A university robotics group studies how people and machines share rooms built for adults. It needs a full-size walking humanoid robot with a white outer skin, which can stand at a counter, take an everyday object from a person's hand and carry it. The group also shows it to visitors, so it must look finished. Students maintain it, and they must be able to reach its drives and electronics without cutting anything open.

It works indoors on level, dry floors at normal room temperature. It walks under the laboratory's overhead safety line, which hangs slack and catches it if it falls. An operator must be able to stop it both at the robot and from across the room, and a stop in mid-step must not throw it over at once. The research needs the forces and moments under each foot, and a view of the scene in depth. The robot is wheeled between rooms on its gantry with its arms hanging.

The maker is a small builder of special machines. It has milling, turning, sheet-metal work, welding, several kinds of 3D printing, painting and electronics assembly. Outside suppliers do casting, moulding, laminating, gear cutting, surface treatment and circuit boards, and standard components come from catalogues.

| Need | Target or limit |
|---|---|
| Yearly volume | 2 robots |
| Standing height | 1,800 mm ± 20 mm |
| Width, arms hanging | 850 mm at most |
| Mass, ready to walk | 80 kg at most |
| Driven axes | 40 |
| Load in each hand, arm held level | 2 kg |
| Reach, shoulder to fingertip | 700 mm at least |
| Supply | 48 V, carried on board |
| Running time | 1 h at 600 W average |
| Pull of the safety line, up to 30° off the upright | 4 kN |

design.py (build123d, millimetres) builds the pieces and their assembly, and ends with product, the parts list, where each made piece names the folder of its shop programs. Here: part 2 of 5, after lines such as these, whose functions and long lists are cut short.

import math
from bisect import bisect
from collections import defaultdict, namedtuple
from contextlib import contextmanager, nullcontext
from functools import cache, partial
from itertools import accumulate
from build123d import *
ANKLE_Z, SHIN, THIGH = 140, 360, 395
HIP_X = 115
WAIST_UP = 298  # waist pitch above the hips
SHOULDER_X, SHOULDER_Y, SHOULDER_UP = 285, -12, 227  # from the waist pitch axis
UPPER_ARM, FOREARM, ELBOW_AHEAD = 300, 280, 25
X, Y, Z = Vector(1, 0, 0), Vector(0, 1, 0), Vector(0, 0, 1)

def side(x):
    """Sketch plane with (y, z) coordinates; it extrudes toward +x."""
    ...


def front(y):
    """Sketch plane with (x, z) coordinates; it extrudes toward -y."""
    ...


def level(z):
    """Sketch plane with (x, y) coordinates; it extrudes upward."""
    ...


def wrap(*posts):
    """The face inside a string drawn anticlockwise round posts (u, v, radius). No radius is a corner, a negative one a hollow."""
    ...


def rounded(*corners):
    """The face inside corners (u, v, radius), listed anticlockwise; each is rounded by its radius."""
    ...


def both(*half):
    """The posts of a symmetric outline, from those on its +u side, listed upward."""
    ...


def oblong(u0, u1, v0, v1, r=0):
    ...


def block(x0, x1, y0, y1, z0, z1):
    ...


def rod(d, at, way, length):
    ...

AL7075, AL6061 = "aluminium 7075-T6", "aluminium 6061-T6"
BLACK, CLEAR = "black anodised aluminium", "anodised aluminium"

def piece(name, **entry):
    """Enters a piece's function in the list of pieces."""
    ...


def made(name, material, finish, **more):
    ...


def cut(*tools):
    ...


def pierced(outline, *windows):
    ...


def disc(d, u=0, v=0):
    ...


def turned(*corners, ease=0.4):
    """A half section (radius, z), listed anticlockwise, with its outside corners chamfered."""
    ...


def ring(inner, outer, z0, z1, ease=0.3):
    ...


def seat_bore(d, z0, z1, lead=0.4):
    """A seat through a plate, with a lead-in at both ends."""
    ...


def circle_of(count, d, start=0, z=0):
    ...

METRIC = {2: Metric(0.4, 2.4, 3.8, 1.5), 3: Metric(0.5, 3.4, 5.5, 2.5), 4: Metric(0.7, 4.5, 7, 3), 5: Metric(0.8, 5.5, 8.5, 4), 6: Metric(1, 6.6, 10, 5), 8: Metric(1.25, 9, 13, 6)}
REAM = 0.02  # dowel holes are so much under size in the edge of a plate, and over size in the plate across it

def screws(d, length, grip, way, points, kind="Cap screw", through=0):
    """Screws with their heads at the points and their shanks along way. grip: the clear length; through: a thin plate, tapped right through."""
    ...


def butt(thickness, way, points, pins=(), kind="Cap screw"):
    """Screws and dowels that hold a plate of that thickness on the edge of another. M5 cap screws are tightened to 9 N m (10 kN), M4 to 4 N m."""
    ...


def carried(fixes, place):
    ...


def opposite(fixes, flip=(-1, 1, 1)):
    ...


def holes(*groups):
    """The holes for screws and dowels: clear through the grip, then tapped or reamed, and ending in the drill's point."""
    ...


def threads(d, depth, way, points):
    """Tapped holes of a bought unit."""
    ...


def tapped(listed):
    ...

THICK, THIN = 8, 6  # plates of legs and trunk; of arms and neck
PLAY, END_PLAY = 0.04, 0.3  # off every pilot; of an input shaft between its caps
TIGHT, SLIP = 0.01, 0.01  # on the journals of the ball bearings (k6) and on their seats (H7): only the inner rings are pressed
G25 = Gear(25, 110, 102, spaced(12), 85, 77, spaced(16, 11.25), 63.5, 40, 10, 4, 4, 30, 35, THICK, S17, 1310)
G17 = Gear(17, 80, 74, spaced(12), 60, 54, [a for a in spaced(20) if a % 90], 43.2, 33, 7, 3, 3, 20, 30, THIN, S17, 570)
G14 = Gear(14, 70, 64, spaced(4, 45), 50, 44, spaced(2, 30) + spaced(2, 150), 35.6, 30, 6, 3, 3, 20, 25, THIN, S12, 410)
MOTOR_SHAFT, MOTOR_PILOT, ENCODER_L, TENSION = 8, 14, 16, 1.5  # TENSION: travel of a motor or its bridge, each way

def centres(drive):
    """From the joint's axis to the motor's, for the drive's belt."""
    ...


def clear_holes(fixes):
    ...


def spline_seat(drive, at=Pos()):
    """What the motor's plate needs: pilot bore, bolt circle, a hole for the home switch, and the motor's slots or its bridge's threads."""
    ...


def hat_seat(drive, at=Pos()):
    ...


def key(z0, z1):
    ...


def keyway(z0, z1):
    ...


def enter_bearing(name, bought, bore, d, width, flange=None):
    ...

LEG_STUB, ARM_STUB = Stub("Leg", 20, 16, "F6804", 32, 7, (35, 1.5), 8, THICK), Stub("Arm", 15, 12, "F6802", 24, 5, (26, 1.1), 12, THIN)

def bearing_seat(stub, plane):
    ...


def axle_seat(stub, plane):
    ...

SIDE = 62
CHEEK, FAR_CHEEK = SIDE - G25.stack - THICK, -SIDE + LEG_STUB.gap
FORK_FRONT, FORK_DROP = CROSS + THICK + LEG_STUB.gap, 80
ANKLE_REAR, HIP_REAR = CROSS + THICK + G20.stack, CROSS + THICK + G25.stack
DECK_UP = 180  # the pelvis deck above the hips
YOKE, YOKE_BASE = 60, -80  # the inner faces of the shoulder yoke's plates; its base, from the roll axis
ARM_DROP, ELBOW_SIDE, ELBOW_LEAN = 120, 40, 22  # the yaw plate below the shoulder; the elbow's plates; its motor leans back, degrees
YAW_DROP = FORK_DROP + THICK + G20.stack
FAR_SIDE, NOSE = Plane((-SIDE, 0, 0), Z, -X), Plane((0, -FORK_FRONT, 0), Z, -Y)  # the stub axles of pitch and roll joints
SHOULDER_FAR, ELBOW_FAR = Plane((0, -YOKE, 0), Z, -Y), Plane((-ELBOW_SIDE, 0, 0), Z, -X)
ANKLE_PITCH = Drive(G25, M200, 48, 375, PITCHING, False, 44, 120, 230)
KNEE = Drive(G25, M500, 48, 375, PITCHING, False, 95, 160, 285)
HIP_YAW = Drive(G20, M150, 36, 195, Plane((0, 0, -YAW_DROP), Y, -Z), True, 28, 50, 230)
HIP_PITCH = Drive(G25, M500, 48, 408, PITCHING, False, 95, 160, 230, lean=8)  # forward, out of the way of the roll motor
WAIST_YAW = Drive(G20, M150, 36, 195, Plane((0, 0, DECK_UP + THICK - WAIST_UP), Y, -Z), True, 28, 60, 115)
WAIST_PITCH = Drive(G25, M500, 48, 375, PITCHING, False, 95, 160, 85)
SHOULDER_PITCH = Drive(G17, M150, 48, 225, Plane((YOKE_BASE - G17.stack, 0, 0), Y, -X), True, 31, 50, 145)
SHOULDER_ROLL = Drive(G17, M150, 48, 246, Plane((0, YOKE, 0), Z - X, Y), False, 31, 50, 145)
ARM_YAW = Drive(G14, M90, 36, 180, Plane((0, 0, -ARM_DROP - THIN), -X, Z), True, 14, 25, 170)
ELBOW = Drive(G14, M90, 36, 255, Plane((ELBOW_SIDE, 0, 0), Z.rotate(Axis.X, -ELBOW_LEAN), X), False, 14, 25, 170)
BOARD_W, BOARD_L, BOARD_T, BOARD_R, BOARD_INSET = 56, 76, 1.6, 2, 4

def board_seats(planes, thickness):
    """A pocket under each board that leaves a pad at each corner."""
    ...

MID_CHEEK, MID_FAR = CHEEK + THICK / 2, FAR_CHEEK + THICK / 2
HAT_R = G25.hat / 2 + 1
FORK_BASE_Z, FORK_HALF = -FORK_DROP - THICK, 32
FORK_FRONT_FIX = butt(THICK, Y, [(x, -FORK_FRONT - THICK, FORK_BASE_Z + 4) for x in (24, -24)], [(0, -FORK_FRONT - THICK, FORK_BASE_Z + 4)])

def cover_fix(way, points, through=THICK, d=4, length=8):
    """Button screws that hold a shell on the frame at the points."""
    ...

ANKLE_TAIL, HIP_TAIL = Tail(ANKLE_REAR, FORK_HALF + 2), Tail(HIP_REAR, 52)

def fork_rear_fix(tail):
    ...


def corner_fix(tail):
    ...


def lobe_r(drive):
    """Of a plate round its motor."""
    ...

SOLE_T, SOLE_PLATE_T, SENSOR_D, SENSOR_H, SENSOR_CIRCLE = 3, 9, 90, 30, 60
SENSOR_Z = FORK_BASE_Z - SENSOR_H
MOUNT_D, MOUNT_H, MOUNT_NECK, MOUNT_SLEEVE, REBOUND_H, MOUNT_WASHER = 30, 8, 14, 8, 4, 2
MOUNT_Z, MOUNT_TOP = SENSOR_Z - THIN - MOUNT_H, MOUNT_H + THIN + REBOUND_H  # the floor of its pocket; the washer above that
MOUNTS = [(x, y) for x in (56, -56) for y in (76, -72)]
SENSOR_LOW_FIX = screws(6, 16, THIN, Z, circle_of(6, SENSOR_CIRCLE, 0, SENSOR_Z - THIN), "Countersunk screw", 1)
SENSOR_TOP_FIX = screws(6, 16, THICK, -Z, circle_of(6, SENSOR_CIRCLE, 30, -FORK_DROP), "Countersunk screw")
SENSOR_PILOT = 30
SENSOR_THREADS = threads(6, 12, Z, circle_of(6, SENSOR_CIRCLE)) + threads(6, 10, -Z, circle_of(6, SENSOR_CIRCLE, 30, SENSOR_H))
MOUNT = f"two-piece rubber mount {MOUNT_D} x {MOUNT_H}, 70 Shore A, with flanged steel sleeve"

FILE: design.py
@piece("Mount sleeve", bought=MOUNT, material="steel", finish="zinc steel", grams=14)
def make_mount_sleeve():
    bore, top = METRIC[5].clear / 2, MOUNT_TOP + MOUNT_WASHER
    with BuildPart() as sleeve:
        revolve(turned((bore, 0), (MOUNT_SLEEVE / 2, 0), (MOUNT_SLEEVE / 2, MOUNT_TOP), (MOUNT_D / 2, MOUNT_TOP), (MOUNT_D / 2, top), (bore, top), ease=0.2), Axis.Z)
    return sleeve.part


@made("Sensor plate", AL7075, CLEAR)
def make_sensor_plate():
    with BuildPart() as plate:
        outline = wrap(*both((0, -82, -30), (*MOUNTS[1], 17), (108, 2, -60), (*MOUNTS[0], 17), (0, 86, -30)))
        extrude(level(SENSOR_Z) * outline, -THIN)
        cut([Pos(*p, 0) * seat_bore(d, SENSOR_Z - THIN, SENSOR_Z) for p, d in (((0, 0), SENSOR_PILOT), *((p, MOUNT_NECK) for p in MOUNTS))], holes(SENSOR_LOW_FIX))
    return plate.part


@piece("Force sensor", bought="six-axis force and torque sensor, 90 x 30, 2 kN and 150 N m, 12 to 60 V, CAN with terminator", material="aluminium", finish=BLACK, grams=380, threads=SENSOR_THREADS)
def make_force_sensor():
    r, pilot = SENSOR_D / 2, (SENSOR_PILOT - PLAY) / 2
    with BuildPart() as sensor:
        revolve(turned((0, -2), (pilot, -2), (pilot, 0), (r, 0), (r, 21), (r - 4, 21), (r - 4, 22), (r, 22), (r, SENSOR_H), (pilot, SENSOR_H), (pilot, SENSOR_H + 2), (0, SENSOR_H + 2)), Axis.Z)
        cut(tapped(SENSOR_THREADS))
    return sensor.part


@made("Ankle fork base", AL7075, BLACK)
def make_ankle_fork_base():
    with BuildPart() as plate:
        outline = rounded(*both((FORK_HALF, -FORK_FRONT), (46, 0, 60), (ANKLE_TAIL.half, ANKLE_REAR)))
        extrude(level(FORK_BASE_Z) * pierced(outline, oblong(-22, 22, 46, 78, 8)), THICK)
        cut(seat_bore(SENSOR_PILOT, FORK_BASE_Z, -FORK_DROP), holes(FORK_FRONT_FIX, fork_rear_fix(ANKLE_TAIL), corner_fix(ANKLE_TAIL), [f._replace(through=1) for f in SENSOR_TOP_FIX]))
    return plate.part


# ---------------------------------------------------------------- shin, round the ankle's centre
OUT = SIDE + THICK
KNEE_DROP = 67  # from the knee to the plate under its cheeks
SHIN_TOP = SHIN - KNEE_DROP
AT_KNEE = Pos(0, 0, SHIN)
WEB_Y, RIB_H = -41, 44
SPLINE_R = G25.spline / 2 + 0.5


def rib_fix(y, z):
    return butt(THICK, -X, [(OUT, y + THICK / 2, z + k * (RIB_H / 2 - 7)) for k in (1, -1)], [(OUT, y + THICK / 2, z)])


def web_fix(heights, pin):
    return butt(THICK, -X, [(OUT, WEB_Y + THICK / 2, z) for z in heights], [(OUT, WEB_Y + THICK / 2, pin)])


def web_boards(first, count):
    return [Plane((0, WEB_Y, first + k * (BOARD_W + 4)), Z, -Y) for k in range(count)]


SHIN_RIB, SHIN_BOARDS = (30, 215), web_boards(188, 2)
SHIN_WEB_FIX = web_fix((166, 270), 218)
SHIN_TOP_FIX = butt(THICK, -X, [(OUT, y, SHIN_TOP - 4) for y in (-33, 7)], [(OUT, y, SHIN_TOP - 4) for y in (-41, 15)])
SHIN_FIX = SHIN_WEB_FIX + SHIN_TOP_FIX + rib_fix(*SHIN_RIB)
SHIN_SHELL_FIX = cover_fix(-X, [(OUT, 30, 170), (OUT, 14, 262)])
CHEEK_FIX = (butt(THICK, Z, [(MID_CHEEK, y, -KNEE_DROP - THICK) for y in (-33, -19, 19, 33)], [(MID_CHEEK, -41, -KNEE_DROP - THICK)])
             + butt(THICK, Z, [(MID_FAR, y, -KNEE_DROP - THICK) for y in (-26, 26)], [(MID_FAR, 0, -KNEE_DROP - THICK)]))
SHIN_OUTLINE = ((44, 100, 2), (42, 232, 4), (18, SHIN_TOP - 3, 4), (-44, SHIN_TOP - 3, 4), (-44, 158, 4))
SHIN_WINDOWS = (rounded((-30, 164, 7), (18, 164, 7), (18, 246, 7), (2, 274, 7), (-30, 274, 7)),)


@made("Cross rib", AL6061, CLEAR)
def make_cross_rib():
    with BuildPart() as rib:
        extrude(front(THICK) * pierced(oblong(-SIDE, SIDE, -RIB_H / 2, RIB_H / 2), oblong(-42, -4, -14, 14, 7), oblong(4, 42, -14, 14, 7)), THICK)
        cut(holes(rib_fix(0, 0), opposite(rib_fix(0, 0))))
    return rib.part


@made("Shin outer plate", AL7075, CLEAR)
def make_shin_outer_plate():
    with BuildPart() as plate:
        extrude(side(SIDE) * pierced(wrap((0, 0, SPLINE_R), *SHIN_OUTLINE), *SHIN_WINDOWS, oblong(-30, 30, 60, 110, 8)), THICK)
        cut(spline_seat(ANKLE_PITCH), holes(SHIN_FIX, SHIN_SHELL_FIX))
    return plate.part


@made("Shin inner plate", AL7075, CLEAR)
def make_shin_inner_plate():
    with BuildPart() as plate:
        extrude(side(-OUT) * pierced(wrap((0, 0, 26), *SHIN_OUTLINE), *SHIN_WINDOWS, rounded((-18, 30, 7), (20, 30, 7), (33, 100, 7), (33, 152, 7), (-34, 152, 7))), THICK)
        cut(bearing_seat(LEG_STUB, FAR_SIDE), holes(opposite(SHIN_FIX + SHIN_SHELL_FIX)))
    return plate.part


def make_web(boards, fixes):
    low, high = boards[0].origin.Z - 30, boards[-1].origin.Z + 30
    with BuildPart() as web:
        extrude(front(WEB_Y + THICK) * oblong(-SIDE, SIDE, low, high), THICK)
        cut(board_seats(boards, THICK), holes(fixes, opposite(fixes)))
    return web.part


made("Shin web", AL6061, BLACK)(partial(make_web, SHIN_BOARDS, SHIN_WEB_FIX))


@made("Shin top plate", AL7075, CLEAR)
def make_shin_top_plate():
    with BuildPart() as plate:
        outline = rounded(*both((SIDE, -46), (SIDE, 20), (56, 40, 4)))
        extrude(level(SHIN_TOP - THICK) * pierced(outline, oblong(-38, 6, -30, 28, 8)), THICK)
        cut(holes(SHIN_TOP_FIX, opposite(SHIN_TOP_FIX), carried(CHEEK_FIX, AT_KNEE)))
    return plate.part


@made("Knee cheek", AL7075, BLACK)
def make_knee_cheek():
    """Also carries the waist's pitch reducer."""
    with BuildPart() as plate:
        extrude(side(CHEEK) * wrap((0, 0, HAT_R), (-46, -KNEE_DROP), (40, -KNEE_DROP)), THICK)
        cut(hat_seat(KNEE), holes(CHEEK_FIX))
    return plate.part


@made("Knee far cheek", AL7075, BLACK)
def make_knee_far_cheek():
    with BuildPart() as plate:
        extrude(side(FAR_CHEEK) * pierced(wrap((0, 0, 19), (-33, -KNEE_DROP), (33, -KNEE_DROP)), disc(24, 0, -37)), THICK)
        cut(axle_seat(LEG_STUB, FAR_SIDE), holes(CHEEK_FIX))
    return plate.part


# ---------------------------------------------------------------- thigh, round the knee's centre
AT_HIP = Pos(0, 0, THIGH)
THIGH_TOP = THIGH - YAW_DROP
THIGH_RIB, THIGH_BOARDS = (36, 104), web_boards(92, 3)
THIGH_WEB_FIX = web_fix((72, 152, 232), 112)
THIGH_TOP_FIX = butt(THICK, -X, [(OUT, y, THIGH_TOP - 4) for y in (-28, 0, 28)], [(OUT, y, THIGH_TOP - 4) for y in (-40, 40)])
THIGH_FIX = THIGH_WEB_FIX + THIGH_TOP_FIX + rib_fix(*THIGH_RIB)
THIGH_SHELL_FIX = cover_fix(-X, [(OUT, 38, 190), (OUT, 38, 244)])
THIGH_LID_FIX = opposite(cover_fix(-X, [(OUT, 38, 140), (OUT, 38, 244)]))
THIGH_OUTLINE = ((43, 86, 4), (43, THIGH_TOP - 3, 4), (-44, THIGH_TOP - 3, 4), (-44, 66, 4))
THIGH_WINDOW = oblong(-30, 28, 164, 252, 8)
RING_R = 80  # the hip's yaw ring
YAW_RING_FIX = cover_fix(Z, circle_of(3, 132, 90, FORK_BASE_Z))


@made("Thigh outer plate", AL7075, CLEAR)
def make_thigh_outer_plate():
    with BuildPart() as plate:
        extrude(side(SIDE) * pierced(wrap((0, 0, SPLINE_R), *THIGH_OUTLINE), THIGH_WINDOW, oblong(-28, 28, 60, 102, 8)), THICK)
        cut(spline_seat(KNEE), holes(THIGH_FIX, THIGH_SHELL_FIX))
    return plate.part


@made("Thigh inner plate", AL7075, CLEAR)
def make_thigh_inner_plate():
    with BuildPart() as plate:
        extrude(side(-OUT) * pierced(wrap((0, 0, 26), *THIGH_OUTLINE), THIGH_WINDOW, rounded((-18, 30, 7), (18, 30, 7), (28, 70, 7), (28, 152, 7), (-30, 152, 7), (-30, 70, 7))), THICK)
        cut(bearing_seat(LEG_STUB, FAR_SIDE), holes(opposite(THIGH_FIX), THIGH_LID_FIX))
    return plate.part


made("Thigh web", AL6061, BLACK)(partial(make_web, THIGH_BOARDS, THIGH_WEB_FIX))


@made("Thigh top plate", AL7075, BLACK)
def make_thigh_top_plate():
    with BuildPart() as plate:
        extrude(level(THIGH_TOP - THICK) * rounded(*both((SIDE, -46), (SIDE, 46), (34, 64, 6))), THICK)
        cut(spline_seat(HIP_YAW, AT_HIP), holes(THIGH_TOP_FIX, opposite(THIGH_TOP_FIX)))
    return plate.part


@made("Hip fork base", AL7075, BLACK)
def make_hip_fork_base():
    with BuildPart() as plate:
        with BuildSketch(level(FORK_BASE_Z)) as outline:
            Circle(RING_R)
            add(oblong(-HIP_TAIL.half, HIP_TAIL.half, 56, HIP_REAR))
            fillet([v for v in outline.vertices() if 56 < v.Y < RING_R], 10)
            add(oblong(-RING_R, RING_R, -2 * RING_R, -FORK_FRONT), mode=Mode.SUBTRACT)
        extrude(amount=THICK)
        cut(hat_seat(HIP_YAW), holes(FORK_FRONT_FIX, fork_rear_fix(HIP_TAIL), corner_fix(HIP_TAIL), YAW_RING_FIX))
    return plate.part


# ---------------------------------------------------------------- pelvis, round the point between the hips
AT_WAIST, AT_LEFT_HIP = Pos(0, 0, WAIST_UP), Pos(HIP_X, 0, 0)
DECK_TOP, DECK_HALF, PELVIS_GAP = DECK_UP + THICK, HIP_X + SIDE, HIP_X - OUT
HIP_RIB = (-59, DECK_UP - RIB_H / 2 - 1)
# These four lie round the left hip's centre
DECK_END_FIX = butt(THICK, -X, [(OUT, y, DECK_UP + 4) for y in (-16, -2, 12)], [(OUT, y, DECK_UP + 4) for y in (-28, 26)])
DECK_INNER_FIX = butt(THICK, -Z, [(-SIDE - 4, y, DECK_TOP) for y in (-18, 28)], [(-SIDE - 4, 5, DECK_TOP)])
PELVIS_WEB_FIX = butt(THICK, -X, [(-SIDE, -46, z) for z in (44, 110)], [(-SIDE, -46, 170)])
HIP_COVER_FIX = cover_fix(-X, [(OUT, -37, 62), (OUT, 28, 62)])
HIP_GUARD_FIX = cover_fix(-Z, [(x, 18, DECK_TOP) for x in (136, 156)])
PELVIS_FRONT_FIX = cover_fix(Y, [(0, -50, 36)]) + cover_fix(Y, [(0, -52, DECK_UP + 4)], 0)
PELVIS_BACK_FIX = cover_fix(-Y, [(x, 64, DECK_UP + 4) for x in (14, -14)], 0)
PELVIS_OUTLINE = (0, 0, SPLINE_R), (31, DECK_TOP - 3, 4), (-36, DECK_TOP - 3, 4), (-57, DECK_UP - 4, 4), (-57, 138, 4), (-56, 116, -12)
PELVIS_BOARDS = [Plane((0, -50, z), Z, -Y) for z in (80, 140)]
IMU_PLANE, IMU_FIX = Plane((0, -42, 36), X, Y), screws(3, 10, 3, -Z, [(24, 0, 3), (-24, 0, 3)], through=THICK)


@made("Pelvis outer plate", AL7075, BLACK)
def make_pelvis_outer_plate():
    with BuildPart() as plate:
        extrude(side(SIDE) * pierced(wrap(*PELVIS_OUTLINE), oblong(-28, 26, 74, 116, 8)), THICK)
        cut(spline_seat(HIP_PITCH), holes(DECK_END_FIX, rib_fix(*HIP_RIB), HIP_COVER_FIX))
    return plate.part


@made("Pelvis inner plate", AL7075, BLACK)
def make_pelvis_inner_plate():
    with BuildPart() as plate:
        outline = wrap((0, 0, 26), (41, 96, -20), (36, DECK_UP), (-61, DECK_UP), (-57, 136, 4), (-46, 40, 6))  # hollowed behind for the roll motor
        extrude(side(-OUT) * pierced(outline, oblong(-32, 8, 34, 124, 8)), THICK)
        cut(bearing_seat(LEG_STUB, FAR_SIDE), holes(DECK_INNER_FIX, PELVIS_WEB_FIX, opposite(rib_fix(*HIP_RIB))))
    return plate.part


@made("Pelvis deck", AL7075, BLACK)
def make_pelvis_deck():
    with BuildPart() as plate:
        outline = rounded(*both((60, -52, 20), (DECK_HALF, -34), (DECK_HALF, 32), (64, 44, 20), (36, 64, 8)))
        extrude(level(DECK_UP) * pierced(outline, oblong(66, 124, -20, 22, 8), oblong(-124, -66, -20, 22, 8)), THICK)
        ends = carried(DECK_END_FIX + DECK_INNER_FIX, AT_LEFT_HIP) + HIP_GUARD_FIX
        cut(spline_seat(WAIST_YAW, AT_WAIST), holes(ends, opposite(ends), PELVIS_FRONT_FIX, PELVIS_BACK_FIX))
    return plate.part


@made("Pelvis web", AL6061, BLACK)
def make_pelvis_web():
    with BuildPart() as plate:
        extrude(front(-42) * oblong(-PELVIS_GAP, PELVIS_GAP, 26, 175), THICK)
        ends = carried(PELVIS_WEB_FIX, AT_LEFT_HIP)
        cut(board_seats(PELVIS_BOARDS, THICK), holes(ends, opposite(ends), PELVIS_FRONT_FIX[:1], carried(IMU_FIX, IMU_PLANE)))
    return plate.part


@piece("Inertial sensor", bought="inertial measurement unit, 3 gyros and 3 accelerometers, 12 to 60 V, CAN", material="aluminium", finish="orange anodised aluminium", grams=50)
def make_inertial_sensor():
    with BuildPart() as sensor:
        extrude(oblong(-29, 29, -10, 10, 3), 3)
        extrude(oblong(-19, 19, -10, 10, 2), 20)
        cut(rod(6, (0, 0, 0), Z, 1), clear_holes(IMU_FIX))
    return sensor.part


# ---------------------------------------------------------------- waist and chest, round the waist's centre
WAIST_FIX = [f if f.kind == "Dowel" else f._replace(kind="Countersunk screw") for f in CHEEK_FIX]
BAND_FIX = cover_fix(-Z, [(x, k * y, -KNEE_DROP) for k in (-1, 1) for x, y in ((-37, 30), (-16, 35))])
CHEST_FRONT, CHEST_DECK, TOP_DECK = -66, 165, 285
AT_LEFT_SHOULDER = Pos(SHOULDER_X, SHOULDER_Y, SHOULDER_UP)
CHEST_HALF = SHOULDER_X + YOKE_BASE - G17.stack - THIN
# Each shoulder plate ends in an ear for the tether, over the centre of mass; it is made for 5 kN on one ear, 30 degrees off the upright.
# Quick links of 8 mm steel (35 kN) tilt freely in the holes, and a spreader bar of 600, hung 600 above them, holds the lines outside the head's sweep
TETHER_Z, TETHER_D, TETHER_RIM, TETHER_ROOT = 304, 12, 7, 22  # the hole; the metal over it; half the ear's width at the deck
WALL_HALF, WALL_YS = 152, (-54, 75)  # the two walls that carry ten servo boards, and the load of arms and tether
WALL_XS = [k * x for x in (30, 86, 140) for k in (1, -1)]
CHEST_WEB_FIX = butt(THICK, -X, [(OUT, 39, z) for z in (60, 150)], [(OUT, 39, 103)])
CHEST_DECK_FIX = butt(THICK, -Z, [(SIDE + 4, y, CHEST_DECK + THICK) for y in (-40, 10, 28)], [(SIDE + 4, -20, CHEST_DECK + THICK)])
BATTERY_PLATE_FIX = butt(THIN, Y, [(SIDE + 4, CHEST_FRONT - THIN, z) for z in (40, 140)], kind="Countersunk screw")
BATTERY_HALF, BATTERY_ZS, BATTERY_EAR = 114, (44, 160), 4  # the battery comes out to the front once the chest shell is off
BATTERY_FIX = screws(5, 10, BATTERY_EAR, Y, [(k * (BATTERY_HALF + 6), CHEST_FRONT - THIN - BATTERY_EAR, z) for k in (1, -1) for z in (60, 140)], through=THIN)
SHOULDER_LOW_FIX = butt(THIN, -X, [(CHEST_HALF + THIN, y, CHEST_DECK + 4) for y in (-52, -36, -12, 12, 30)], [(CHEST_HALF + THIN, 0, CHEST_DECK + 4)])
SHOULDER_TOP_FIX = butt(THIN, -X, [(CHEST_HALF + THIN, y, TOP_DECK + 3) for y in (-42, -30, 2, 14)], [(CHEST_HALF + THIN, -14, TOP_DECK + 3)])
WALL_LOW_FIX = screws(4, 16, THICK, Z, [(x, y, CHEST_DECK) for x in WALL_XS for y in WALL_YS])
WALL_TOP_FIX = screws(4, 16, THIN, -Z, [(x, y, TOP_DECK + THIN) for x in WALL_XS for y in WALL_YS])
WALL_PLACES = Pos(0, WALL_YS[0], 0), Pos(0, WALL_YS[1], 0) * Rot(0, 0, 180)
WALL_BOARDS = [Plane((k * (BOARD_W + 4), -THIN / 2, 229), X, -Y) for k in range(-2, 3)]
CHEST_SHELL_FIX = cover_fix(-X, [(CHEST_HALF + THIN, -76, 145)], THIN) + cover_fix(-X, [(160, CHEST_FRONT - 3, 48)], 0, length=25)
BACK_SHELL_FIX = cover_fix(-Y, [(112, 80, CHEST_DECK + 4), (112, 80, TOP_DECK + 3)], 0)
COMPUTER_X, COMPUTER_Y = 113, -14
COMPUTER_FIX = screws(4, 16, THICK, -Z, [(COMPUTER_X, COMPUTER_Y + y, CHEST_DECK + THICK) for y in (29, -29)])
FAN_FIX = screws(3, 16, 10, -Z, [(COMPUTER_X + 16, COMPUTER_Y + k * 16, CHEST_DECK + THICK + 10) for k in (1, -1)], through=THICK)
REAR_WEB = Plane((0, 43, 0), -X, Y)  # u runs toward -x, v upward
CONVERTER_AT, CONTACTOR_AT, FUSES_AT = (26, 81), (-32, 81), (0, 134)
PANEL_POST_X = 68  # the switch panel stands on the rear edge of the chest's deck and on the rear wall
PANEL_DECK_FIX = cover_fix(-Y, [(k * PANEL_POST_X, 80, CHEST_DECK + 4) for k in (1, -1)], 0, length=12)
PANEL_WALL_FIX = cover_fix(-Y, [(k * PANEL_POST_X, WALL_YS[1] + THIN / 2, CHEST_DECK + 18) for k in (1, -1)], THIN)
RECEIVER_PLANE, RECEIVER_SPAN = Plane((-112, 56, CHEST_DECK), Y, -Z), 56
RECEIVER_FIX = carried(screws(4, 10, 3, -Z, [(0, k * RECEIVER_SPAN / 2, 3) for k in (1, -1)], through=THICK), RECEIVER_PLANE)


def foot_fix(at, span):
    return carried(screws(4, 10, 3, -Z, [(at[0], at[1] + k * span / 2, 3) for k in (1, -1)], through=THICK), REAR_WEB)


POWER_FIX = foot_fix(CONVERTER_AT, 52) + foot_fix(CONTACTOR_AT, 48) + carried(screws(4, 10, 3, -Z, [(x, FUSES_AT[1], 3) for x in (42, -42)], through=THICK), REAR_WEB)


@made("Waist base", AL7075, BLACK)
def make_waist_base():
    with BuildPart() as plate:
        extrude(level(-KNEE_DROP - THICK) * wrap((0, 0, 47), (MID_FAR, 26, 8), (MID_FAR, -26, 8), (MID_CHEEK, -41, 8)), THICK)
        cut(hat_seat(WAIST_YAW), holes(WAIST_FIX, BAND_FIX))
    return plate.part


def make_chest_side_plate(driven):
    r, x = (SPLINE_R, SIDE) if driven else (26, -OUT)
    fixes = CHEST_WEB_FIX + CHEST_DECK_FIX + BATTERY_PLATE_FIX
    window = oblong(-46, 26, 60, 102, 8) if driven else rounded((-40, 36, 8), (20, 36, 8), (28, 60, 8), (28, 142, 8), (-46, 142, 8))
    with BuildPart() as plate:
        extrude(side(x) * pierced(wrap((0, 0, r), (42, 50, 4), (46, CHEST_DECK), (CHEST_FRONT, CHEST_DECK), (CHEST_FRONT, 28)), window), THICK)
        cut(spline_seat(WAIST_PITCH) if driven else bearing_seat(LEG_STUB, FAR_SIDE), holes(fixes, opposite(fixes)))
    return plate.part


made("Chest drive plate", AL7075, CLEAR)(partial(make_chest_side_plate, True))
made("Chest far plate", AL6061, CLEAR)(partial(make_chest_side_plate, False))


@made("Chest web", AL6061, CLEAR)
def make_chest_web():
    with BuildPart() as plate:
        extrude(front(43) * pierced(oblong(-SIDE, SIDE, 48, 160), oblong(-30, 30, 115, 152, 8), oblong(-40, 22, 64, 98, 8)), THICK)
        cut(holes(CHEST_WEB_FIX, opposite(CHEST_WEB_FIX), POWER_FIX))
    return plate.part


@made("Battery plate", AL6061, CLEAR)
def make_battery_plate():
    with BuildPart() as plate:
        outline = rounded(*both((76, 30, 6), (122, 40, 10), (160, 40, 3), (160, 56, 3), (128, 68, 10), (128, 150, 8)))
        extrude(front(CHEST_FRONT) * pierced(outline, oblong(-54, 54, 46, 132, 10), oblong(78, 114, 72, 128, 8), oblong(-114, -78, 72, 128, 8)), THIN)
        cut(holes(BATTERY_PLATE_FIX + CHEST_SHELL_FIX[1:], opposite(BATTERY_PLATE_FIX + CHEST_SHELL_FIX[1:]), BATTERY_FIX))
    return plate.part


def deck_outline(front_y, rear_y):
    return rounded(*both((WALL_HALF, -60), (CHEST_HALF, front_y), (CHEST_HALF, rear_y), (WALL_HALF, 40, 7), (WALL_HALF - 4, 80, 6)))


@made("Chest deck", AL6061, CLEAR)
def make_chest_deck():
    with BuildPart() as plate:
        windows = [oblong(-52, 52, -42, 62, 10), *(disc(36, k * COMPUTER_X, COMPUTER_Y) for k in (1, -1)), oblong(78, 138, 28, 62, 8), oblong(-130, -96, 24, 39, 7)]
        extrude(level(CHEST_DECK) * pierced(deck_outline(-60 + 2, 36), *windows), THICK)
        fixes = CHEST_DECK_FIX + SHOULDER_LOW_FIX + BACK_SHELL_FIX[:1] + FAN_FIX
        cut(holes(fixes, opposite(fixes), WALL_LOW_FIX, RECEIVER_FIX, PANEL_DECK_FIX), clear_holes(COMPUTER_FIX + opposite(COMPUTER_FIX)))
    return plate.part


@made("Top deck", AL6061, BLACK)
def make_top_deck():
    with BuildPart() as plate:
        windows = [disc(38), oblong(-30, 30, 32, 62, 8), oblong(42, 130, -42, 62, 10), oblong(-130, -42, -42, 62, 10)]
        extrude(level(TOP_DECK) * pierced(deck_outline(-48, 20), *windows), THIN)
        fixes = SHOULDER_TOP_FIX + BACK_SHELL_FIX[1:]
        cut(holes(fixes, opposite(fixes), WALL_TOP_FIX, carried(spindle_bridge_fix(THIN), NECK_PAN)))
    return plate.part


@made("Board wall", AL6061, BLACK)
def make_board_wall():
    with BuildPart() as plate:
        extrude(front(THIN / 2) * oblong(-WALL_HALF + 1, WALL_HALF - 1, CHEST_DECK + THICK, TOP_DECK), THIN)
        cut(board_seats(WALL_BOARDS, THIN), holes(carried(WALL_LOW_FIX + WALL_TOP_FIX + PANEL_WALL_FIX, WALL_PLACES[1].inverse())))
    return plate.part


@made("Shoulder plate", AL7075, BLACK)
def make_shoulder_plate():
    ear = [(SHOULDER_Y + y, z, r) for y, z, r in both((TETHER_ROOT, TOP_DECK + THIN + 1, 7), (11, TETHER_Z + TETHER_D / 2 + TETHER_RIM, 11))]
    with BuildPart() as plate:
        outline = rounded((-83, 138, 6), (-66, 138, 6), (-40, CHEST_DECK - 1, 10), (36, CHEST_DECK - 1, 6), (55, 190, 8), (55, 264, 8), (22, TOP_DECK + THIN + 1, 6), *ear,
                          (-48, TOP_DECK + THIN + 1, 5), (-58, 176, 10), (-83, 150, 6))
        extrude(side(CHEST_HALF) * outline, THIN)
        cut(spline_seat(SHOULDER_PITCH, AT_LEFT_SHOULDER), holes(SHOULDER_LOW_FIX, SHOULDER_TOP_FIX, CHEST_SHELL_FIX[:1]))
        cut(side(CHEST_HALF) * Pos(SHOULDER_Y, TETHER_Z) * seat_bore(TETHER_D, 0, THIN, 1.5))
    return plate.part


COMPUTER_THREADS = threads(4, 10, -Z, [(0, y, 0) for y in (29, -29)])


@piece("Battery", bought="lithium-ion battery 48 V 15 Ah (720 Wh), 60 A, with protection circuit, thermistor and keyed plug", material="ABS", finish="blue plastic", grams=4600)
def make_battery():
    """A hard case, which its four ears hold 2 off the plate."""
    with BuildPart() as battery:
        extrude(front(CHEST_FRONT - THIN - 2) * oblong(-BATTERY_HALF, BATTERY_HALF, *BATTERY_ZS, 8), 80)
        fillet(battery.faces().sort_by(Axis.Y)[0].edges(), 7)
        for f in BATTERY_FIX:
            extrude(front(CHEST_FRONT - THIN) * wrap((f.at.X, f.at.Z, 7), (f.at.X - math.copysign(10, f.at.X), f.at.Z, 7)), BATTERY_EAR)
        cut(clear_holes(BATTERY_FIX))
    return battery.part


@piece("Computer", bought="PC/104 computer in a finned case, 12 V 20 W, with five CAN ports, two isolated inputs, FireWire and wireless LAN", material="aluminium", finish=BLACK, grams=480, threads=COMPUTER_THREADS)
def make_computer():
    with BuildPart() as computer:
        extrude(side(-20) * oblong(-46, 46, -98, 0, 3), 40)
        cut([block(x - 1.5, x + 1.5, -17, 17, -98, 0) for x in (-12, -6, 0, 6, 12)], tapped(COMPUTER_THREADS))  # air ducts
    return computer.part


@piece("Fan", bought="fan 40 x 40 x 10, 12 V 1 W", material="PBT", finish="black plastic", grams=17)
def make_fan():
    with BuildPart() as fan:
        extrude(pierced(oblong(-20, 20, -20, 20, 3), disc(37), *(disc(3.4, i * 16, j * 16) for i in (1, -1) for j in (1, -1))), 10)
        extrude(disc(18), 9)
        with PolarLocations(13.5, 4):
            Box(11, 3, 2, align=(Align.CENTER, Align.CENTER, Align.MIN))
    return fan.part


def make_power_unit(width, length, height, span):
    """A case on a foot with two screw holes."""
    with BuildPart() as unit:
        extrude(pierced(oblong(-min(width / 2, 12), min(width / 2, 12), -span / 2 - 5, span / 2 + 5, 4), disc(4.5, 0, span / 2), disc(4.5, 0, -span / 2)), 3)
        extrude(oblong(-width / 2, width / 2, -length / 2, length / 2, 3), height)
    return unit.part


piece("Converter", bought="DC-DC converter 48 V to 12 V, 150 W", material="aluminium", finish=BLACK, grams=160)(partial(make_power_unit, 58, 42, 20, 52))
piece("Contactor", bought="DC contactor 100 A, 12 V coil with diode and 2 s off-delay, precharge resistor and braking clamp", material="PA6", finish="black plastic", grams=190)(partial(make_power_unit, 38, 38, 44, 48))
piece("Fuse block", bought="fuse block 58 V, ten separate blade fuses (60 A, 3 x 25 A, 2 x 15 A, 10 A, 5 A, 2 x 2 A), a ground bar and terminals for five CAN pairs",
      material="PA6", finish="black plastic", grams=160)(partial(make_power_unit, 40, 74, 30, 84))
piece("Stop receiver", bought="radio emergency stop receiver, 12 V, with two force-guided contacts that open when the link is lost; sold with its hand-held sender",
      material="ABS", finish="yellow plastic", grams=70)(partial(make_power_unit, 32, 46, 24, RECEIVER_SPAN))


# ---------------------------------------------------------------- shoulder yoke and upper arm, round the shoulder's centre
YOKE_FIX = butt(THIN, -Y, [(YOKE_BASE + 3, YOKE + THIN, z) for z in (12, -12)], [(YOKE_BASE + 3, YOKE + THIN, z) for z in (23, -23)])
YOKE_FRONT_FIX = opposite(YOKE_FIX, (1, -1, 1))
CAP_REAR_FIX = cover_fix(-Y, [(-60, YOKE + THIN, 2), (-46, YOKE + THIN, -20)], THIN)
CAP_FRONT_FIX = cover_fix(Y, [(-40, -YOKE - THIN, z) for z in (16, -16)], THIN)
ARM_CHEEK, ARM_FAR_CHEEK = YOKE - G17.stack - THIN, -YOKE + ARM_STUB.gap
YAW_PLATE_Z = -ARM_DROP - THIN
ARM_CHEEK_FIX = (butt(THIN, Z, [(x, ARM_CHEEK + 3, YAW_PLATE_Z) for x in (23, -23)], [(0, ARM_CHEEK + 3, YAW_PLATE_Z)])
                 + butt(THIN, Z, [(x, ARM_FAR_CHEEK + 3, YAW_PLATE_Z) for x in (12, -12)], [(0, ARM_FAR_CHEEK + 3, YAW_PLATE_Z)]))
ARM_COVER_AT = 24, -101
ARM_COVER_FIX = cover_fix(Y, [(ARM_COVER_AT[0], ARM_FAR_CHEEK, ARM_COVER_AT[1])], THIN) + cover_fix(-Y, [(12, ARM_CHEEK + THIN, -110)], THIN)
ROLL_MOTOR_AT = -centres(SHOULDER_ROLL) / math.sqrt(2), centres(SHOULDER_ROLL) / math.sqrt(2)


@made("Yoke base", AL6061, BLACK)
def make_yoke_base():
    with BuildPart() as plate:
        extrude(side(YOKE_BASE) * rounded(*both((20, -42, 20), (YOKE, -28), (YOKE, 28), (20, 42, 20))), THIN)
        cut(hat_seat(SHOULDER_PITCH), holes(YOKE_FIX, YOKE_FRONT_FIX))
    return plate.part


@made("Yoke rear plate", AL6061, BLACK)
def make_yoke_rear_plate():
    with BuildPart() as plate:
        extrude(front(YOKE + THIN) * wrap((0, 0, 33), (*ROLL_MOTOR_AT, lobe_r(SHOULDER_ROLL)), (YOKE_BASE + 3, 24, 5), (YOKE_BASE + 3, -24, 5)), THIN)
        cut(spline_seat(SHOULDER_ROLL), holes(YOKE_FIX, CAP_REAR_FIX))
    return plate.part


@made("Yoke front plate", AL6061, BLACK)
def make_yoke_front_plate():
    with BuildPart() as plate:
        extrude(front(-YOKE) * pierced(wrap((0, 0, 19), (YOKE_BASE + 3, 24, 5), (YOKE_BASE + 3, -24, 5)), disc(26, -56)), THIN)
        cut(bearing_seat(ARM_STUB, SHOULDER_FAR), holes(YOKE_FRONT_FIX, CAP_FRONT_FIX))
    return plate.part


@made("Shoulder cheek", AL6061, BLACK)
def make_shoulder_cheek():
    with BuildPart() as plate:
        extrude(front(ARM_CHEEK + THIN) * pierced(wrap((0, 0, 41), (-47, -86, -20), (-27, -ARM_DROP), (28, -ARM_DROP)), rounded(*both((17, -102, 7), (22, -46, 7)))), THIN)
        cut(hat_seat(SHOULDER_ROLL), holes(ARM_CHEEK_FIX, ARM_COVER_FIX[1:]))
    return plate.part


@made("Shoulder far cheek", AL6061, BLACK)
def make_shoulder_far_cheek():
    with BuildPart() as plate:
        extrude(front(ARM_FAR_CHEEK + THIN) * pierced(wrap((0, 0, 15), (-18, -ARM_DROP), (18, -ARM_DROP), (*ARM_COVER_AT, 6)), oblong(-8, 8, -102, -24, 7)), THIN)
        cut(axle_seat(ARM_STUB, SHOULDER_FAR), holes(ARM_CHEEK_FIX, ARM_COVER_FIX[:1]))
    return plate.part


@made("Arm yaw plate", AL6061, BLACK)
def make_arm_yaw_plate():
    with BuildPart() as plate:
        extrude(level(YAW_PLATE_Z) * rounded((-18, ARM_FAR_CHEEK - 2, 3), (18, ARM_FAR_CHEEK - 2, 3), (32, -20, 6), (32, 29, 4), (-28, 29, 8), (-34, 34, 4), (-57, 34, 6), (-57, -34, 6), (-26, -34, 8)), THIN)
        cut(spline_seat(ARM_YAW), holes(ARM_CHEEK_FIX))
    return plate.part


# ---------------------------------------------------------------- elbow fork and forearm, round the elbow's centre
AT_ELBOW = Pos(0, -ELBOW_AHEAD, -UPPER_ARM)
ELBOW_TOP, ELBOW_OUT = UPPER_ARM - ARM_DROP - THIN - G14.stack, ELBOW_SIDE + THIN
ELBOW_TOP_FIX = butt(THIN, -X, [(ELBOW_OUT, ELBOW_AHEAD + y, ELBOW_TOP - 3) for y in (12, -12)], [(ELBOW_OUT, ELBOW_AHEAD + y, ELBOW_TOP - 3) for y in (23, -23)])
ELBOW_SHELL_FIX = cover_fix(-X, [(ELBOW_OUT, 50, 122), (ELBOW_OUT, 2, 122)], THIN)
ELBOW_OUTLINE = ((0, 0, 28), (34, 70, 20), (54, ELBOW_TOP - 3, 4), (-4, ELBOW_TOP - 3, 4))
ELBOW_CHEEK, ELBOW_FAR_CHEEK, FOREARM_TOP = ELBOW_SIDE - G14.stack - THIN, -ELBOW_SIDE + ARM_STUB.gap, -46
ELBOW_CHEEK_FIX = butt(THIN, Z, [(x + 3, ELBOW_AHEAD + y, FOREARM_TOP - THIN) for x in (ELBOW_CHEEK, ELBOW_FAR_CHEEK) for y in (11, -11)],
                       [(x + 3, ELBOW_AHEAD, FOREARM_TOP - THIN) for x in (ELBOW_CHEEK, ELBOW_FAR_CHEEK)])
BLOCK_L, BLOCK_W, BLOCK_T = 60, 34, 20  # the spindle block
FOREARM_ROLL = Plane((0, ELBOW_AHEAD, -145))
FOREARM_TOP_FIX = butt(THIN, Y, [(x, ELBOW_AHEAD - BLOCK_W / 2 - THIN, FOREARM_TOP - 3) for x in (16, -16)])
BLOCK_FIX = butt(THIN, Y, [(x, -BLOCK_W / 2 - THIN, -BLOCK_T / 2) for x in (19, -19)], [(x, -BLOCK_W / 2 - THIN, -BLOCK_T / 2) for x in (26, -26)])  # in the spindle's frame
FOREARM_TURN = Pos(0, ELBOW_AHEAD, 0) * Rot(0, 0, 180) * Pos(0, -ELBOW_AHEAD, 0)  # from the front plate to the rear one
FOREARM_BOARD = Plane((0, ELBOW_AHEAD - BLOCK_W / 2 - THIN, -100), X, -Y)


def round_block(fixes):
    return fixes + carried(fixes, Rot(0, 0, 180))

@made("Elbow top plate", AL6061, BLACK)
def make_elbow_top_plate():
    with BuildPart() as plate:
        outline = rounded(*both((12, -37, 14), (ELBOW_SIDE, -28), (ELBOW_SIDE, 28), (12, 37, 14)))
        extrude(Plane((0, ELBOW_AHEAD, ELBOW_TOP - THIN)) * outline, THIN)
        cut(hat_seat(ARM_YAW, AT_ELBOW.inverse()), holes(ELBOW_TOP_FIX, opposite(ELBOW_TOP_FIX)))
    return plate.part


@made("Elbow outer plate", AL6061, BLACK)
def make_elbow_outer_plate():
    with BuildPart() as plate:
        extrude(side(ELBOW_SIDE) * pierced(wrap(*ELBOW_OUTLINE), disc(28, 25, 114)), THIN)
        cut(spline_seat(ELBOW), holes(ELBOW_TOP_FIX, ELBOW_SHELL_FIX))
    return plate.part


@made("Elbow inner plate", AL6061, BLACK)
def make_elbow_inner_plate():
    with BuildPart() as plate:
        extrude(side(-ELBOW_OUT) * pierced(wrap((0, 0, 20), *ELBOW_OUTLINE[1:]), wrap((4, 36, 12), (28, 76, 17), (22, 102, 16))), THIN)
        cut(bearing_seat(ARM_STUB, ELBOW_FAR), holes(opposite(ELBOW_TOP_FIX + ELBOW_SHELL_FIX)))
    return plate.part


def make_elbow_cheek(driven):
    ends = (ELBOW_AHEAD - BLOCK_W / 2 + 2, FOREARM_TOP), (ELBOW_AHEAD + BLOCK_W / 2, FOREARM_TOP), (ELBOW_AHEAD + BLOCK_W / 2 - 8, FOREARM_TOP + 15, 8)
    with BuildPart() as plate:
        extrude(side(ELBOW_CHEEK) * wrap((0, 0, 36), *ends) if driven else side(ELBOW_FAR_CHEEK) * wrap((0, 0, 15), *ends), THIN)
        cut(holes(ELBOW_CHEEK_FIX), hat_seat(ELBOW) if driven else axle_seat(ARM_STUB, ELBOW_FAR))
    return plate.part


made("Elbow cheek", AL6061, BLACK)(partial(make_elbow_cheek, True))
made("Elbow far cheek", AL6061, BLACK)(partial(make_elbow_cheek, False))


@made("Forearm top plate", AL6061, BLACK)
def make_forearm_top_plate():
    with BuildPart() as plate:
        extrude(level(FOREARM_TOP - THIN) * oblong(-30, 30, ELBOW_AHEAD - BLOCK_W / 2, ELBOW_AHEAD + BLOCK_W / 2), THIN)
        cut(holes(ELBOW_CHEEK_FIX, FOREARM_TOP_FIX, carried(FOREARM_TOP_FIX, FOREARM_TURN)))
    return plate.part


@made("Forearm plate", AL6061, BLACK)
def make_forearm_plate():
    with BuildPart() as plate:
        extrude(front(ELBOW_AHEAD - BLOCK_W / 2) * oblong(-31, 31, FOREARM_ROLL.origin.Z - BLOCK_T, FOREARM_TOP + 1, 4), THIN)
        cut(board_seats([FOREARM_BOARD], THIN), holes(FOREARM_TOP_FIX, carried(BLOCK_FIX, FOREARM_ROLL)))
    return plate.part


# ---------------------------------------------------------------- small drives: a gearmotor and a spindle in two ball bearings
# In a spindle's frame z = 0 is the face of its block toward the motor.
GEARMOTOR_D, GEARMOTOR_L, GEARMOTOR_CIRCLE = 32, 66, 24
GEARMOTOR_THREADS = threads(3, 5.5, -Z, circle_of(4, GEARMOTOR_CIRCLE, 45))
GEARMOTOR = "brushless motor 48 V 20 W, 32 mm, with planetary gearhead 150:1, keyed shaft, thermistor and batteryless multi-turn absolute encoder"
SMALL_BRIDGE_H, FLANGE_Z, FLANGE_D, FLANGE_PILOT, COLLAR_D = 19, -29, 33, 14, 26
# The two rows of balls lie 16 apart: the payload on a level forearm puts 370 N on each, a sixth of its static rating
SPINDLE_D, SPINDLE_SEAT, SPINDLE_BEARING_W, SPINDLE_FLANGE = 15, 28, 7, (30.2, 1.5)
enter_bearing("F6902", f"flanged ball bearing F6902-2RS {SPINDLE_D}x{SPINDLE_SEAT}x{SPINDLE_BEARING_W}", SPINDLE_D, SPINDLE_SEAT, SPINDLE_BEARING_W, SPINDLE_FLANGE)
COLLAR_Z, RELIEF_D, RELIEF_Z = SPINDLE_FLANGE[1], 11, -8
COLLAR_SCREW_Z, SPINDLE_TOP, FLANGE_T = COLLAR_Z + 5.5, COLLAR_Z + 10, -FLANGE_Z - BLOCK_T - COLLAR_Z - 1
GEARMOTOR_PLACE = Pos(0, 0, SMALL_BRIDGE_H) * Rot(180, 0, 0)
FLANGE_FIX = screws(4, 12, THIN, Z, circle_of(4, 24, 45, FLANGE_Z - THIN), through=FLANGE_T)


def gearmotor_fix(kind):
    """In the gearmotor's frame."""
    return screws(3, 10, THIN, -Z, circle_of(4, GEARMOTOR_CIRCLE, 45, THIN), kind, 1)


def spindle_bridge_fix(deck=0):
    return screws(4, 35 if deck else 30, BLOCK_T + deck, Z, [(x, 0, -BLOCK_T - deck) for x in (24, -24)], "Countersunk screw" if deck else "Cap screw")


def flange_seat(plane):
    return [plane.location * t for t in (seat_bore(FLANGE_PILOT, FLANGE_Z - THIN, FLANGE_Z), *clear_holes(FLANGE_FIX))]


def gearmotor_seat(place, kind):
    return [place * t for t in (seat_bore(MOTOR_PILOT + 0.1, 0, THIN), *holes(gearmotor_fix(kind)))]


@piece("Gearmotor case", bought=GEARMOTOR, material="steel", finish="blackened steel", grams=270, threads=GEARMOTOR_THREADS)
def make_gearmotor_case():
    r = GEARMOTOR_D / 2
    with BuildPart() as case:
        revolve(turned((0, -GEARMOTOR_L), (r - 3, -GEARMOTOR_L), (r - 3, -60), (r - 0.5, -60), (r - 0.5, -38), (r, -38), (r, 0), (MOTOR_PILOT / 2, 0), (MOTOR_PILOT / 2, 2),
                       (4.03, 2), (4.03, -14.1), (0, -14.1), ease=0.2), Axis.Z)
        cut(tapped(GEARMOTOR_THREADS))
    return case.part


@piece("Gearmotor shaft", bought=GEARMOTOR, material="steel", grams=12)
def make_gearmotor_shaft():
    with BuildPart() as shaft:
        revolve(ring(0, MOTOR_SHAFT, -14, 17), Axis.Z)
        add(key(4.5, 16.5))
    return shaft.part


@made("Spindle block", AL6061, BLACK)
def make_spindle_block():
    with BuildPart() as plate:
        extrude(oblong(-BLOCK_L / 2, BLOCK_L / 2, -BLOCK_W / 2, BLOCK_W / 2, 1), -BLOCK_T)
        cut(seat_bore(SPINDLE_SEAT + SLIP, -BLOCK_T, 0), holes(round_block(BLOCK_FIX)), clear_holes(spindle_bridge_fix()))
    return plate.part


@made("Gearmotor bridge", AL6061, BLACK)
def make_gearmotor_bridge():
    with BuildPart() as bridge:
        extrude(rounded(*both((14, -16, 4), (29, -8, 3), (29, 8, 3), (14, 16, 4))), SMALL_BRIDGE_H)
        cut(block(-19, 19, -20, 20, 0, SMALL_BRIDGE_H - THIN), gearmotor_seat(GEARMOTOR_PLACE, "Countersunk screw"), holes(spindle_bridge_fix()))
    return bridge.part


@made("Spindle", AL7075, CLEAR)
def make_spindle(broached=True):
    """Drilled wider from the flange's end, so that the broach cuts only the length at the key."""
    r, bore, shoulder = (SPINDLE_D + TIGHT) / 2, MOTOR_SHAFT / 2 + 0.01, -BLOCK_T - COLLAR_Z
    with BuildPart() as spindle:
        revolve(turned((bore, FLANGE_Z - 3), ((FLANGE_PILOT - PLAY) / 2, FLANGE_Z - 3), ((FLANGE_PILOT - PLAY) / 2, FLANGE_Z), (FLANGE_D / 2, FLANGE_Z), (FLANGE_D / 2, FLANGE_Z + FLANGE_T),
                       (r + 1.3, FLANGE_Z + FLANGE_T), (r + 1.3, shoulder), (r, shoulder), (r, SPINDLE_TOP), (bore, SPINDLE_TOP), ease=0.3), Axis.Z)
        cut(holes(FLANGE_FIX), rod(4.1, (0, 0, COLLAR_SCREW_Z), X, 10))
        if broached:
            revolve(turned((0, FLANGE_Z - 3), (RELIEF_D / 2, FLANGE_Z - 3), (RELIEF_D / 2, RELIEF_Z), (0, RELIEF_Z + 0.3 * RELIEF_D), ease=0), Axis.Z, mode=Mode.SUBTRACT)
            cut(keyway(RELIEF_Z, SPINDLE_TOP))
    return spindle.part


@made("Spindle collar", AL7075, CLEAR)
def make_spindle_collar():
    """Its set screw passes through the spindle's wall and holds the key down; the key alone carries the torque."""
    r = SPINDLE_D / 2 + 0.01
    with BuildPart() as collar:
        revolve(turned((r, COLLAR_Z), (r + 1.3, COLLAR_Z), (r + 1.3, COLLAR_Z + 1), (COLLAR_D / 2, COLLAR_Z + 1), (COLLAR_D / 2, SPINDLE_TOP), (r, SPINDLE_TOP), ease=0.3), Axis.Z)
        cut(rod(4, (0, 0, COLLAR_SCREW_Z), X, 20))
    return collar.part


# ---------------------------------------------------------------- wrist fork and hand, round the wrist's centre
AT_WRIST = Pos(0, ELBOW_AHEAD, -FOREARM)
WRIST_ROLL = Plane((0, 0, FOREARM + FOREARM_ROLL.origin.Z))
WRIST_TOP, WRIST_SIDE = WRIST_ROLL.origin.Z + FLANGE_Z, 48
WRIST_BASE_FIX = butt(THIN, -Z, [(x, k * (WRIST_SIDE + 3), WRIST_TOP) for x in (15, -15) for k in (1, -1)], [(0, k * (WRIST_SIDE + 3), WRIST_TOP) for k in (1, -1)])
WRIST_WEB_FIX = [f for k in (1, -1) for f in screws(3, 12, THIN, -k * Y, [(0, k * (WRIST_SIDE + THIN), z) for z in (48, 80)], "Countersunk screw")]
WRIST_BOARD = Plane((THIN / 2, 0, 64), Z, X)
DRIVER_PLANE, DRIVER_FIX = Plane((-THIN / 2, 0, 64), Y, -X), screws(3, 6, 3, -Z, [(42, 0, 3), (-42, 0, 3)], through=THIN)
CUFF_FIX = cover_fix(Y, [(x, -WRIST_SIDE - THIN, 30) for x in (12, -12)], THIN, 3)
HAND_FRONT, HAND_REAR, PALM_X, PALM_T = -38, WRIST_SIDE - ARM_STUB.gap, 17, 4
WRIST_MOTOR = Plane((0, HAND_FRONT, 0), Z, -Y).location
WRIST_FAR = Plane((0, WRIST_SIDE, 0), Z, Y)
WRIST_NOSE, WRIST_HUB = 16, (17, 3)  # the radius of the fork's ends; the hub that lengthens the keyway
PALM_FIX = screws(3, 12, PALM_T, -X, [(PALM_X + PALM_T, y, z) for y in (HAND_FRONT - 3, HAND_REAR - 3) for z in (-26, -44)])
KNUCKLE_X, KNUCKLE_Z, FINGER_PITCH = PALM_X - 7, -125, 20
KNUCKLES = [Pos(KNUCKLE_X, -31 + k * FINGER_PITCH, KNUCKLE_Z) for k in range(4)]
THUMB_ROOT = Plane((KNUCKLE_X, -36, -62), X, Y).location * Rot(0, 0, 180)
THUMB_REACH = 53
PHALANX, MIDDLE, TIP = 42, 28, 24
PIN_SEAT, PIN_EYE = 2.1, 2.3  # the 2 mm pins are bonded in the forks, and the tongues run on them
CROSS_PIN, CROSS_PIN_Y = 1.5, -8.5  # through a digit motor's shaft and the hub on it
CORD_R, NOSE_R = 4.9, 7.3  # where the cords run round a knuckle, and round a digit motor
FINGER_Y, FINGER_W, FINGER_R, TONGUE = -3, 17, 6.5, 8  # the links' middle, width, end radius, and the tongue of the next link
CORD_D, CORD_Y, GROOVE, TIE_D, TIE_Z = 0.6, 1.5, 4, 2.4, 12  # the closing cords run to either side of the elastic one; the hole in which the first is tied off
# The latex cord pulls with 1.3 N or more, which is 7 N mm at each open joint; the outer links weigh 2.9 N mm about the middle one
ELASTIC_D, ELASTIC_BAR = 2, (3.5, -21)  # it is tied round a bar in the first link
ELASTIC_R = CORD_R - 0.5 + ELASTIC_D / 2
DIGIT_THREADS = threads(2, 14, X, [(-7, 0, z) for z in (14, 34)])
DIGIT_FIX = screws(2, 8, PALM_T, -X, [(7 + PALM_T, 0, z) for z in (14, 34)])
HAND_COVER_FIX = cover_fix(-X, [(PALM_X + PALM_T, y, -76) for y in (-24, 16)], PALM_T, 3)
DIGIT_MOTOR = "miniature DC motor 12 V 2 W with self-locking worm gearhead, 1 N m peak, cross-drilled shaft and potentiometer on that shaft"
THUMB_KNUCKLE = Plane((0, 0.5, -THUMB_REACH), -Y, Z).location  # in the frame of the thumb's base


@made("Wrist base", AL6061, BLACK)
def make_wrist_base():
    with BuildPart() as plate:
        extrude(level(WRIST_TOP - THIN) * pierced(oblong(-21, 21, -WRIST_SIDE - THIN - 1, WRIST_SIDE + THIN + 1, 2), oblong(-14, 14, 24, 42, 7), oblong(-14, 14, -42, -24, 7)), THIN)
        cut(flange_seat(WRIST_ROLL), holes(WRIST_BASE_FIX))
    return plate.part


WRIST_OUTLINE = (0, 0, WRIST_NOSE), (21, WRIST_TOP - THIN), (-21, WRIST_TOP - THIN)
WRIST_SET_FIX = screws(3, 12, 0, Z, [(0, -WRIST_SIDE - THIN / 2, -WRIST_NOSE)], "Set screw")


@made("Wrist front cheek", AL7075, CLEAR)
def make_wrist_front_cheek(broached=True):
    """Keyed on the gearmotor's shaft, over 9: the peak torque presses the keyway with 170 MPa. The set screw takes out the play."""
    hub = Plane((0, WRIST_HUB[1] - WRIST_SIDE, 0), Z, -Y)
    with BuildPart() as plate:
        extrude(front(-WRIST_SIDE) * wrap(*WRIST_OUTLINE), THIN)
        extrude(hub * disc(WRIST_HUB[0]), WRIST_HUB[1])
        cut(holes(WRIST_BASE_FIX, WRIST_WEB_FIX, CUFF_FIX), hub * seat_bore(MOTOR_SHAFT + 0.02, 0, THIN + WRIST_HUB[1]), [rod(f.d, f.at - f.way, f.way, WRIST_NOSE) for f in WRIST_SET_FIX])
        if broached:
            cut(hub * keyway(0, THIN + WRIST_HUB[1]))
    return plate.part


@made("Wrist rear cheek", AL6061, CLEAR)
def make_wrist_rear_cheek():
    with BuildPart() as plate:
        extrude(front(WRIST_SIDE + THIN) * wrap(*WRIST_OUTLINE), THIN)
        cut(holes(WRIST_BASE_FIX, WRIST_WEB_FIX, round_block(CUFF_FIX)), bearing_seat(ARM_STUB, WRIST_FAR))
    return plate.part


@made("Wrist web", AL6061, BLACK)
def make_wrist_web():
    with BuildPart() as plate:
        extrude(side(-THIN / 2) * oblong(-WRIST_SIDE, WRIST_SIDE, 33, 95), THIN)
        cut(board_seats([WRIST_BOARD], THIN), holes(WRIST_WEB_FIX, carried(DRIVER_FIX, DRIVER_PLANE)))
    return plate.part


@piece("Hand driver", bought="six-channel DC motor driver, 48 V input, 6 x 12 V 1 A, with potentiometer inputs and CAN with terminator", material="ABS", finish="black plastic", grams=45)
def make_hand_driver():
    with BuildPart() as driver:
        extrude(oblong(-46, 46, -8, 8, 3), 3)
        extrude(oblong(-37, 37, -19, 19, 3), 14)
        cut(clear_holes(DRIVER_FIX))
    return driver.part


def make_hand_cheek(driven):
    with BuildPart() as plate:
        extrude(front(HAND_FRONT if driven else HAND_REAR) * wrap((0, 0, PALM_X), (0, -46, 4), (PALM_X, -50)), THIN)
        cut(holes(PALM_FIX), gearmotor_seat(WRIST_MOTOR, "Cap screw") if driven else axle_seat(ARM_STUB, WRIST_FAR))
    return plate.part


made("Hand front cheek", AL6061, CLEAR)(partial(make_hand_cheek, True))
made("Hand rear cheek", AL6061, CLEAR)(partial(make_hand_cheek, False))


def tie_hole(way):
    """A digit's first cord is tied off here, in the plate on that side of its motor."""
    return rod(TIE_D, (7 * way, FINGER_Y - CORD_Y, TIE_Z), X * way, PALM_T)


@made("Palm plate", AL6061, BLACK)
def make_palm_plate():
    with BuildPart() as plate:
        extrude(side(PALM_X) * pierced(oblong(HAND_FRONT - THIN - 1, HAND_REAR + 1, KNUCKLE_Z + 9, -20, 3), oblong(-30, 22, -48, -28, 7)), PALM_T)
        cut(clear_holes(PALM_FIX + [f for place in KNUCKLES for f in carried(DIGIT_FIX, place)] + carried(opposite(DIGIT_FIX), THUMB_ROOT)), holes(HAND_COVER_FIX))
        cut([place * tie_hole(1) for place in KNUCKLES])
    return plate.part


@piece("Digit motor case", bought=DIGIT_MOTOR, material="steel", finish="blackened steel", grams=24, threads=DIGIT_THREADS)
def make_digit_motor_case():
    with BuildPart() as case:
        extrude(front(6) * wrap((0, 0, 7), (7, 43), (-7, 43)), 12)
        cut(rod(4.06, (0, -6, 0), Y, 10.1), tapped(DIGIT_THREADS))
    return case.part


def cross_hole(d):
    return rod(d, (-10, CROSS_PIN_Y, 0), X, 20)


@piece("Digit motor shaft", bought=DIGIT_MOTOR, material="steel", grams=2)
def make_digit_motor_shaft():
    with BuildPart() as shaft:
        extrude(front(4) * disc(3.98), 15.5)
        cut(cross_hole(CROSS_PIN - REAM))
    return shaft.part


def finger_fork(length):
    """The slot and pin hole at the far end of a link, and the cord grooves along all of it."""
    return [block(-10, 10, FINGER_Y - TONGUE / 2 - 0.4, FINGER_Y + TONGUE / 2 + 0.4, -length - 10, FINGER_R + 1 - length), rod(PIN_SEAT, (0, -20, -length), Y, 40),
            *(block(x - 2, x + 2, FINGER_Y - GROOVE / 2, FINGER_Y + GROOVE / 2, -length, 8) for x in (6, -6))]
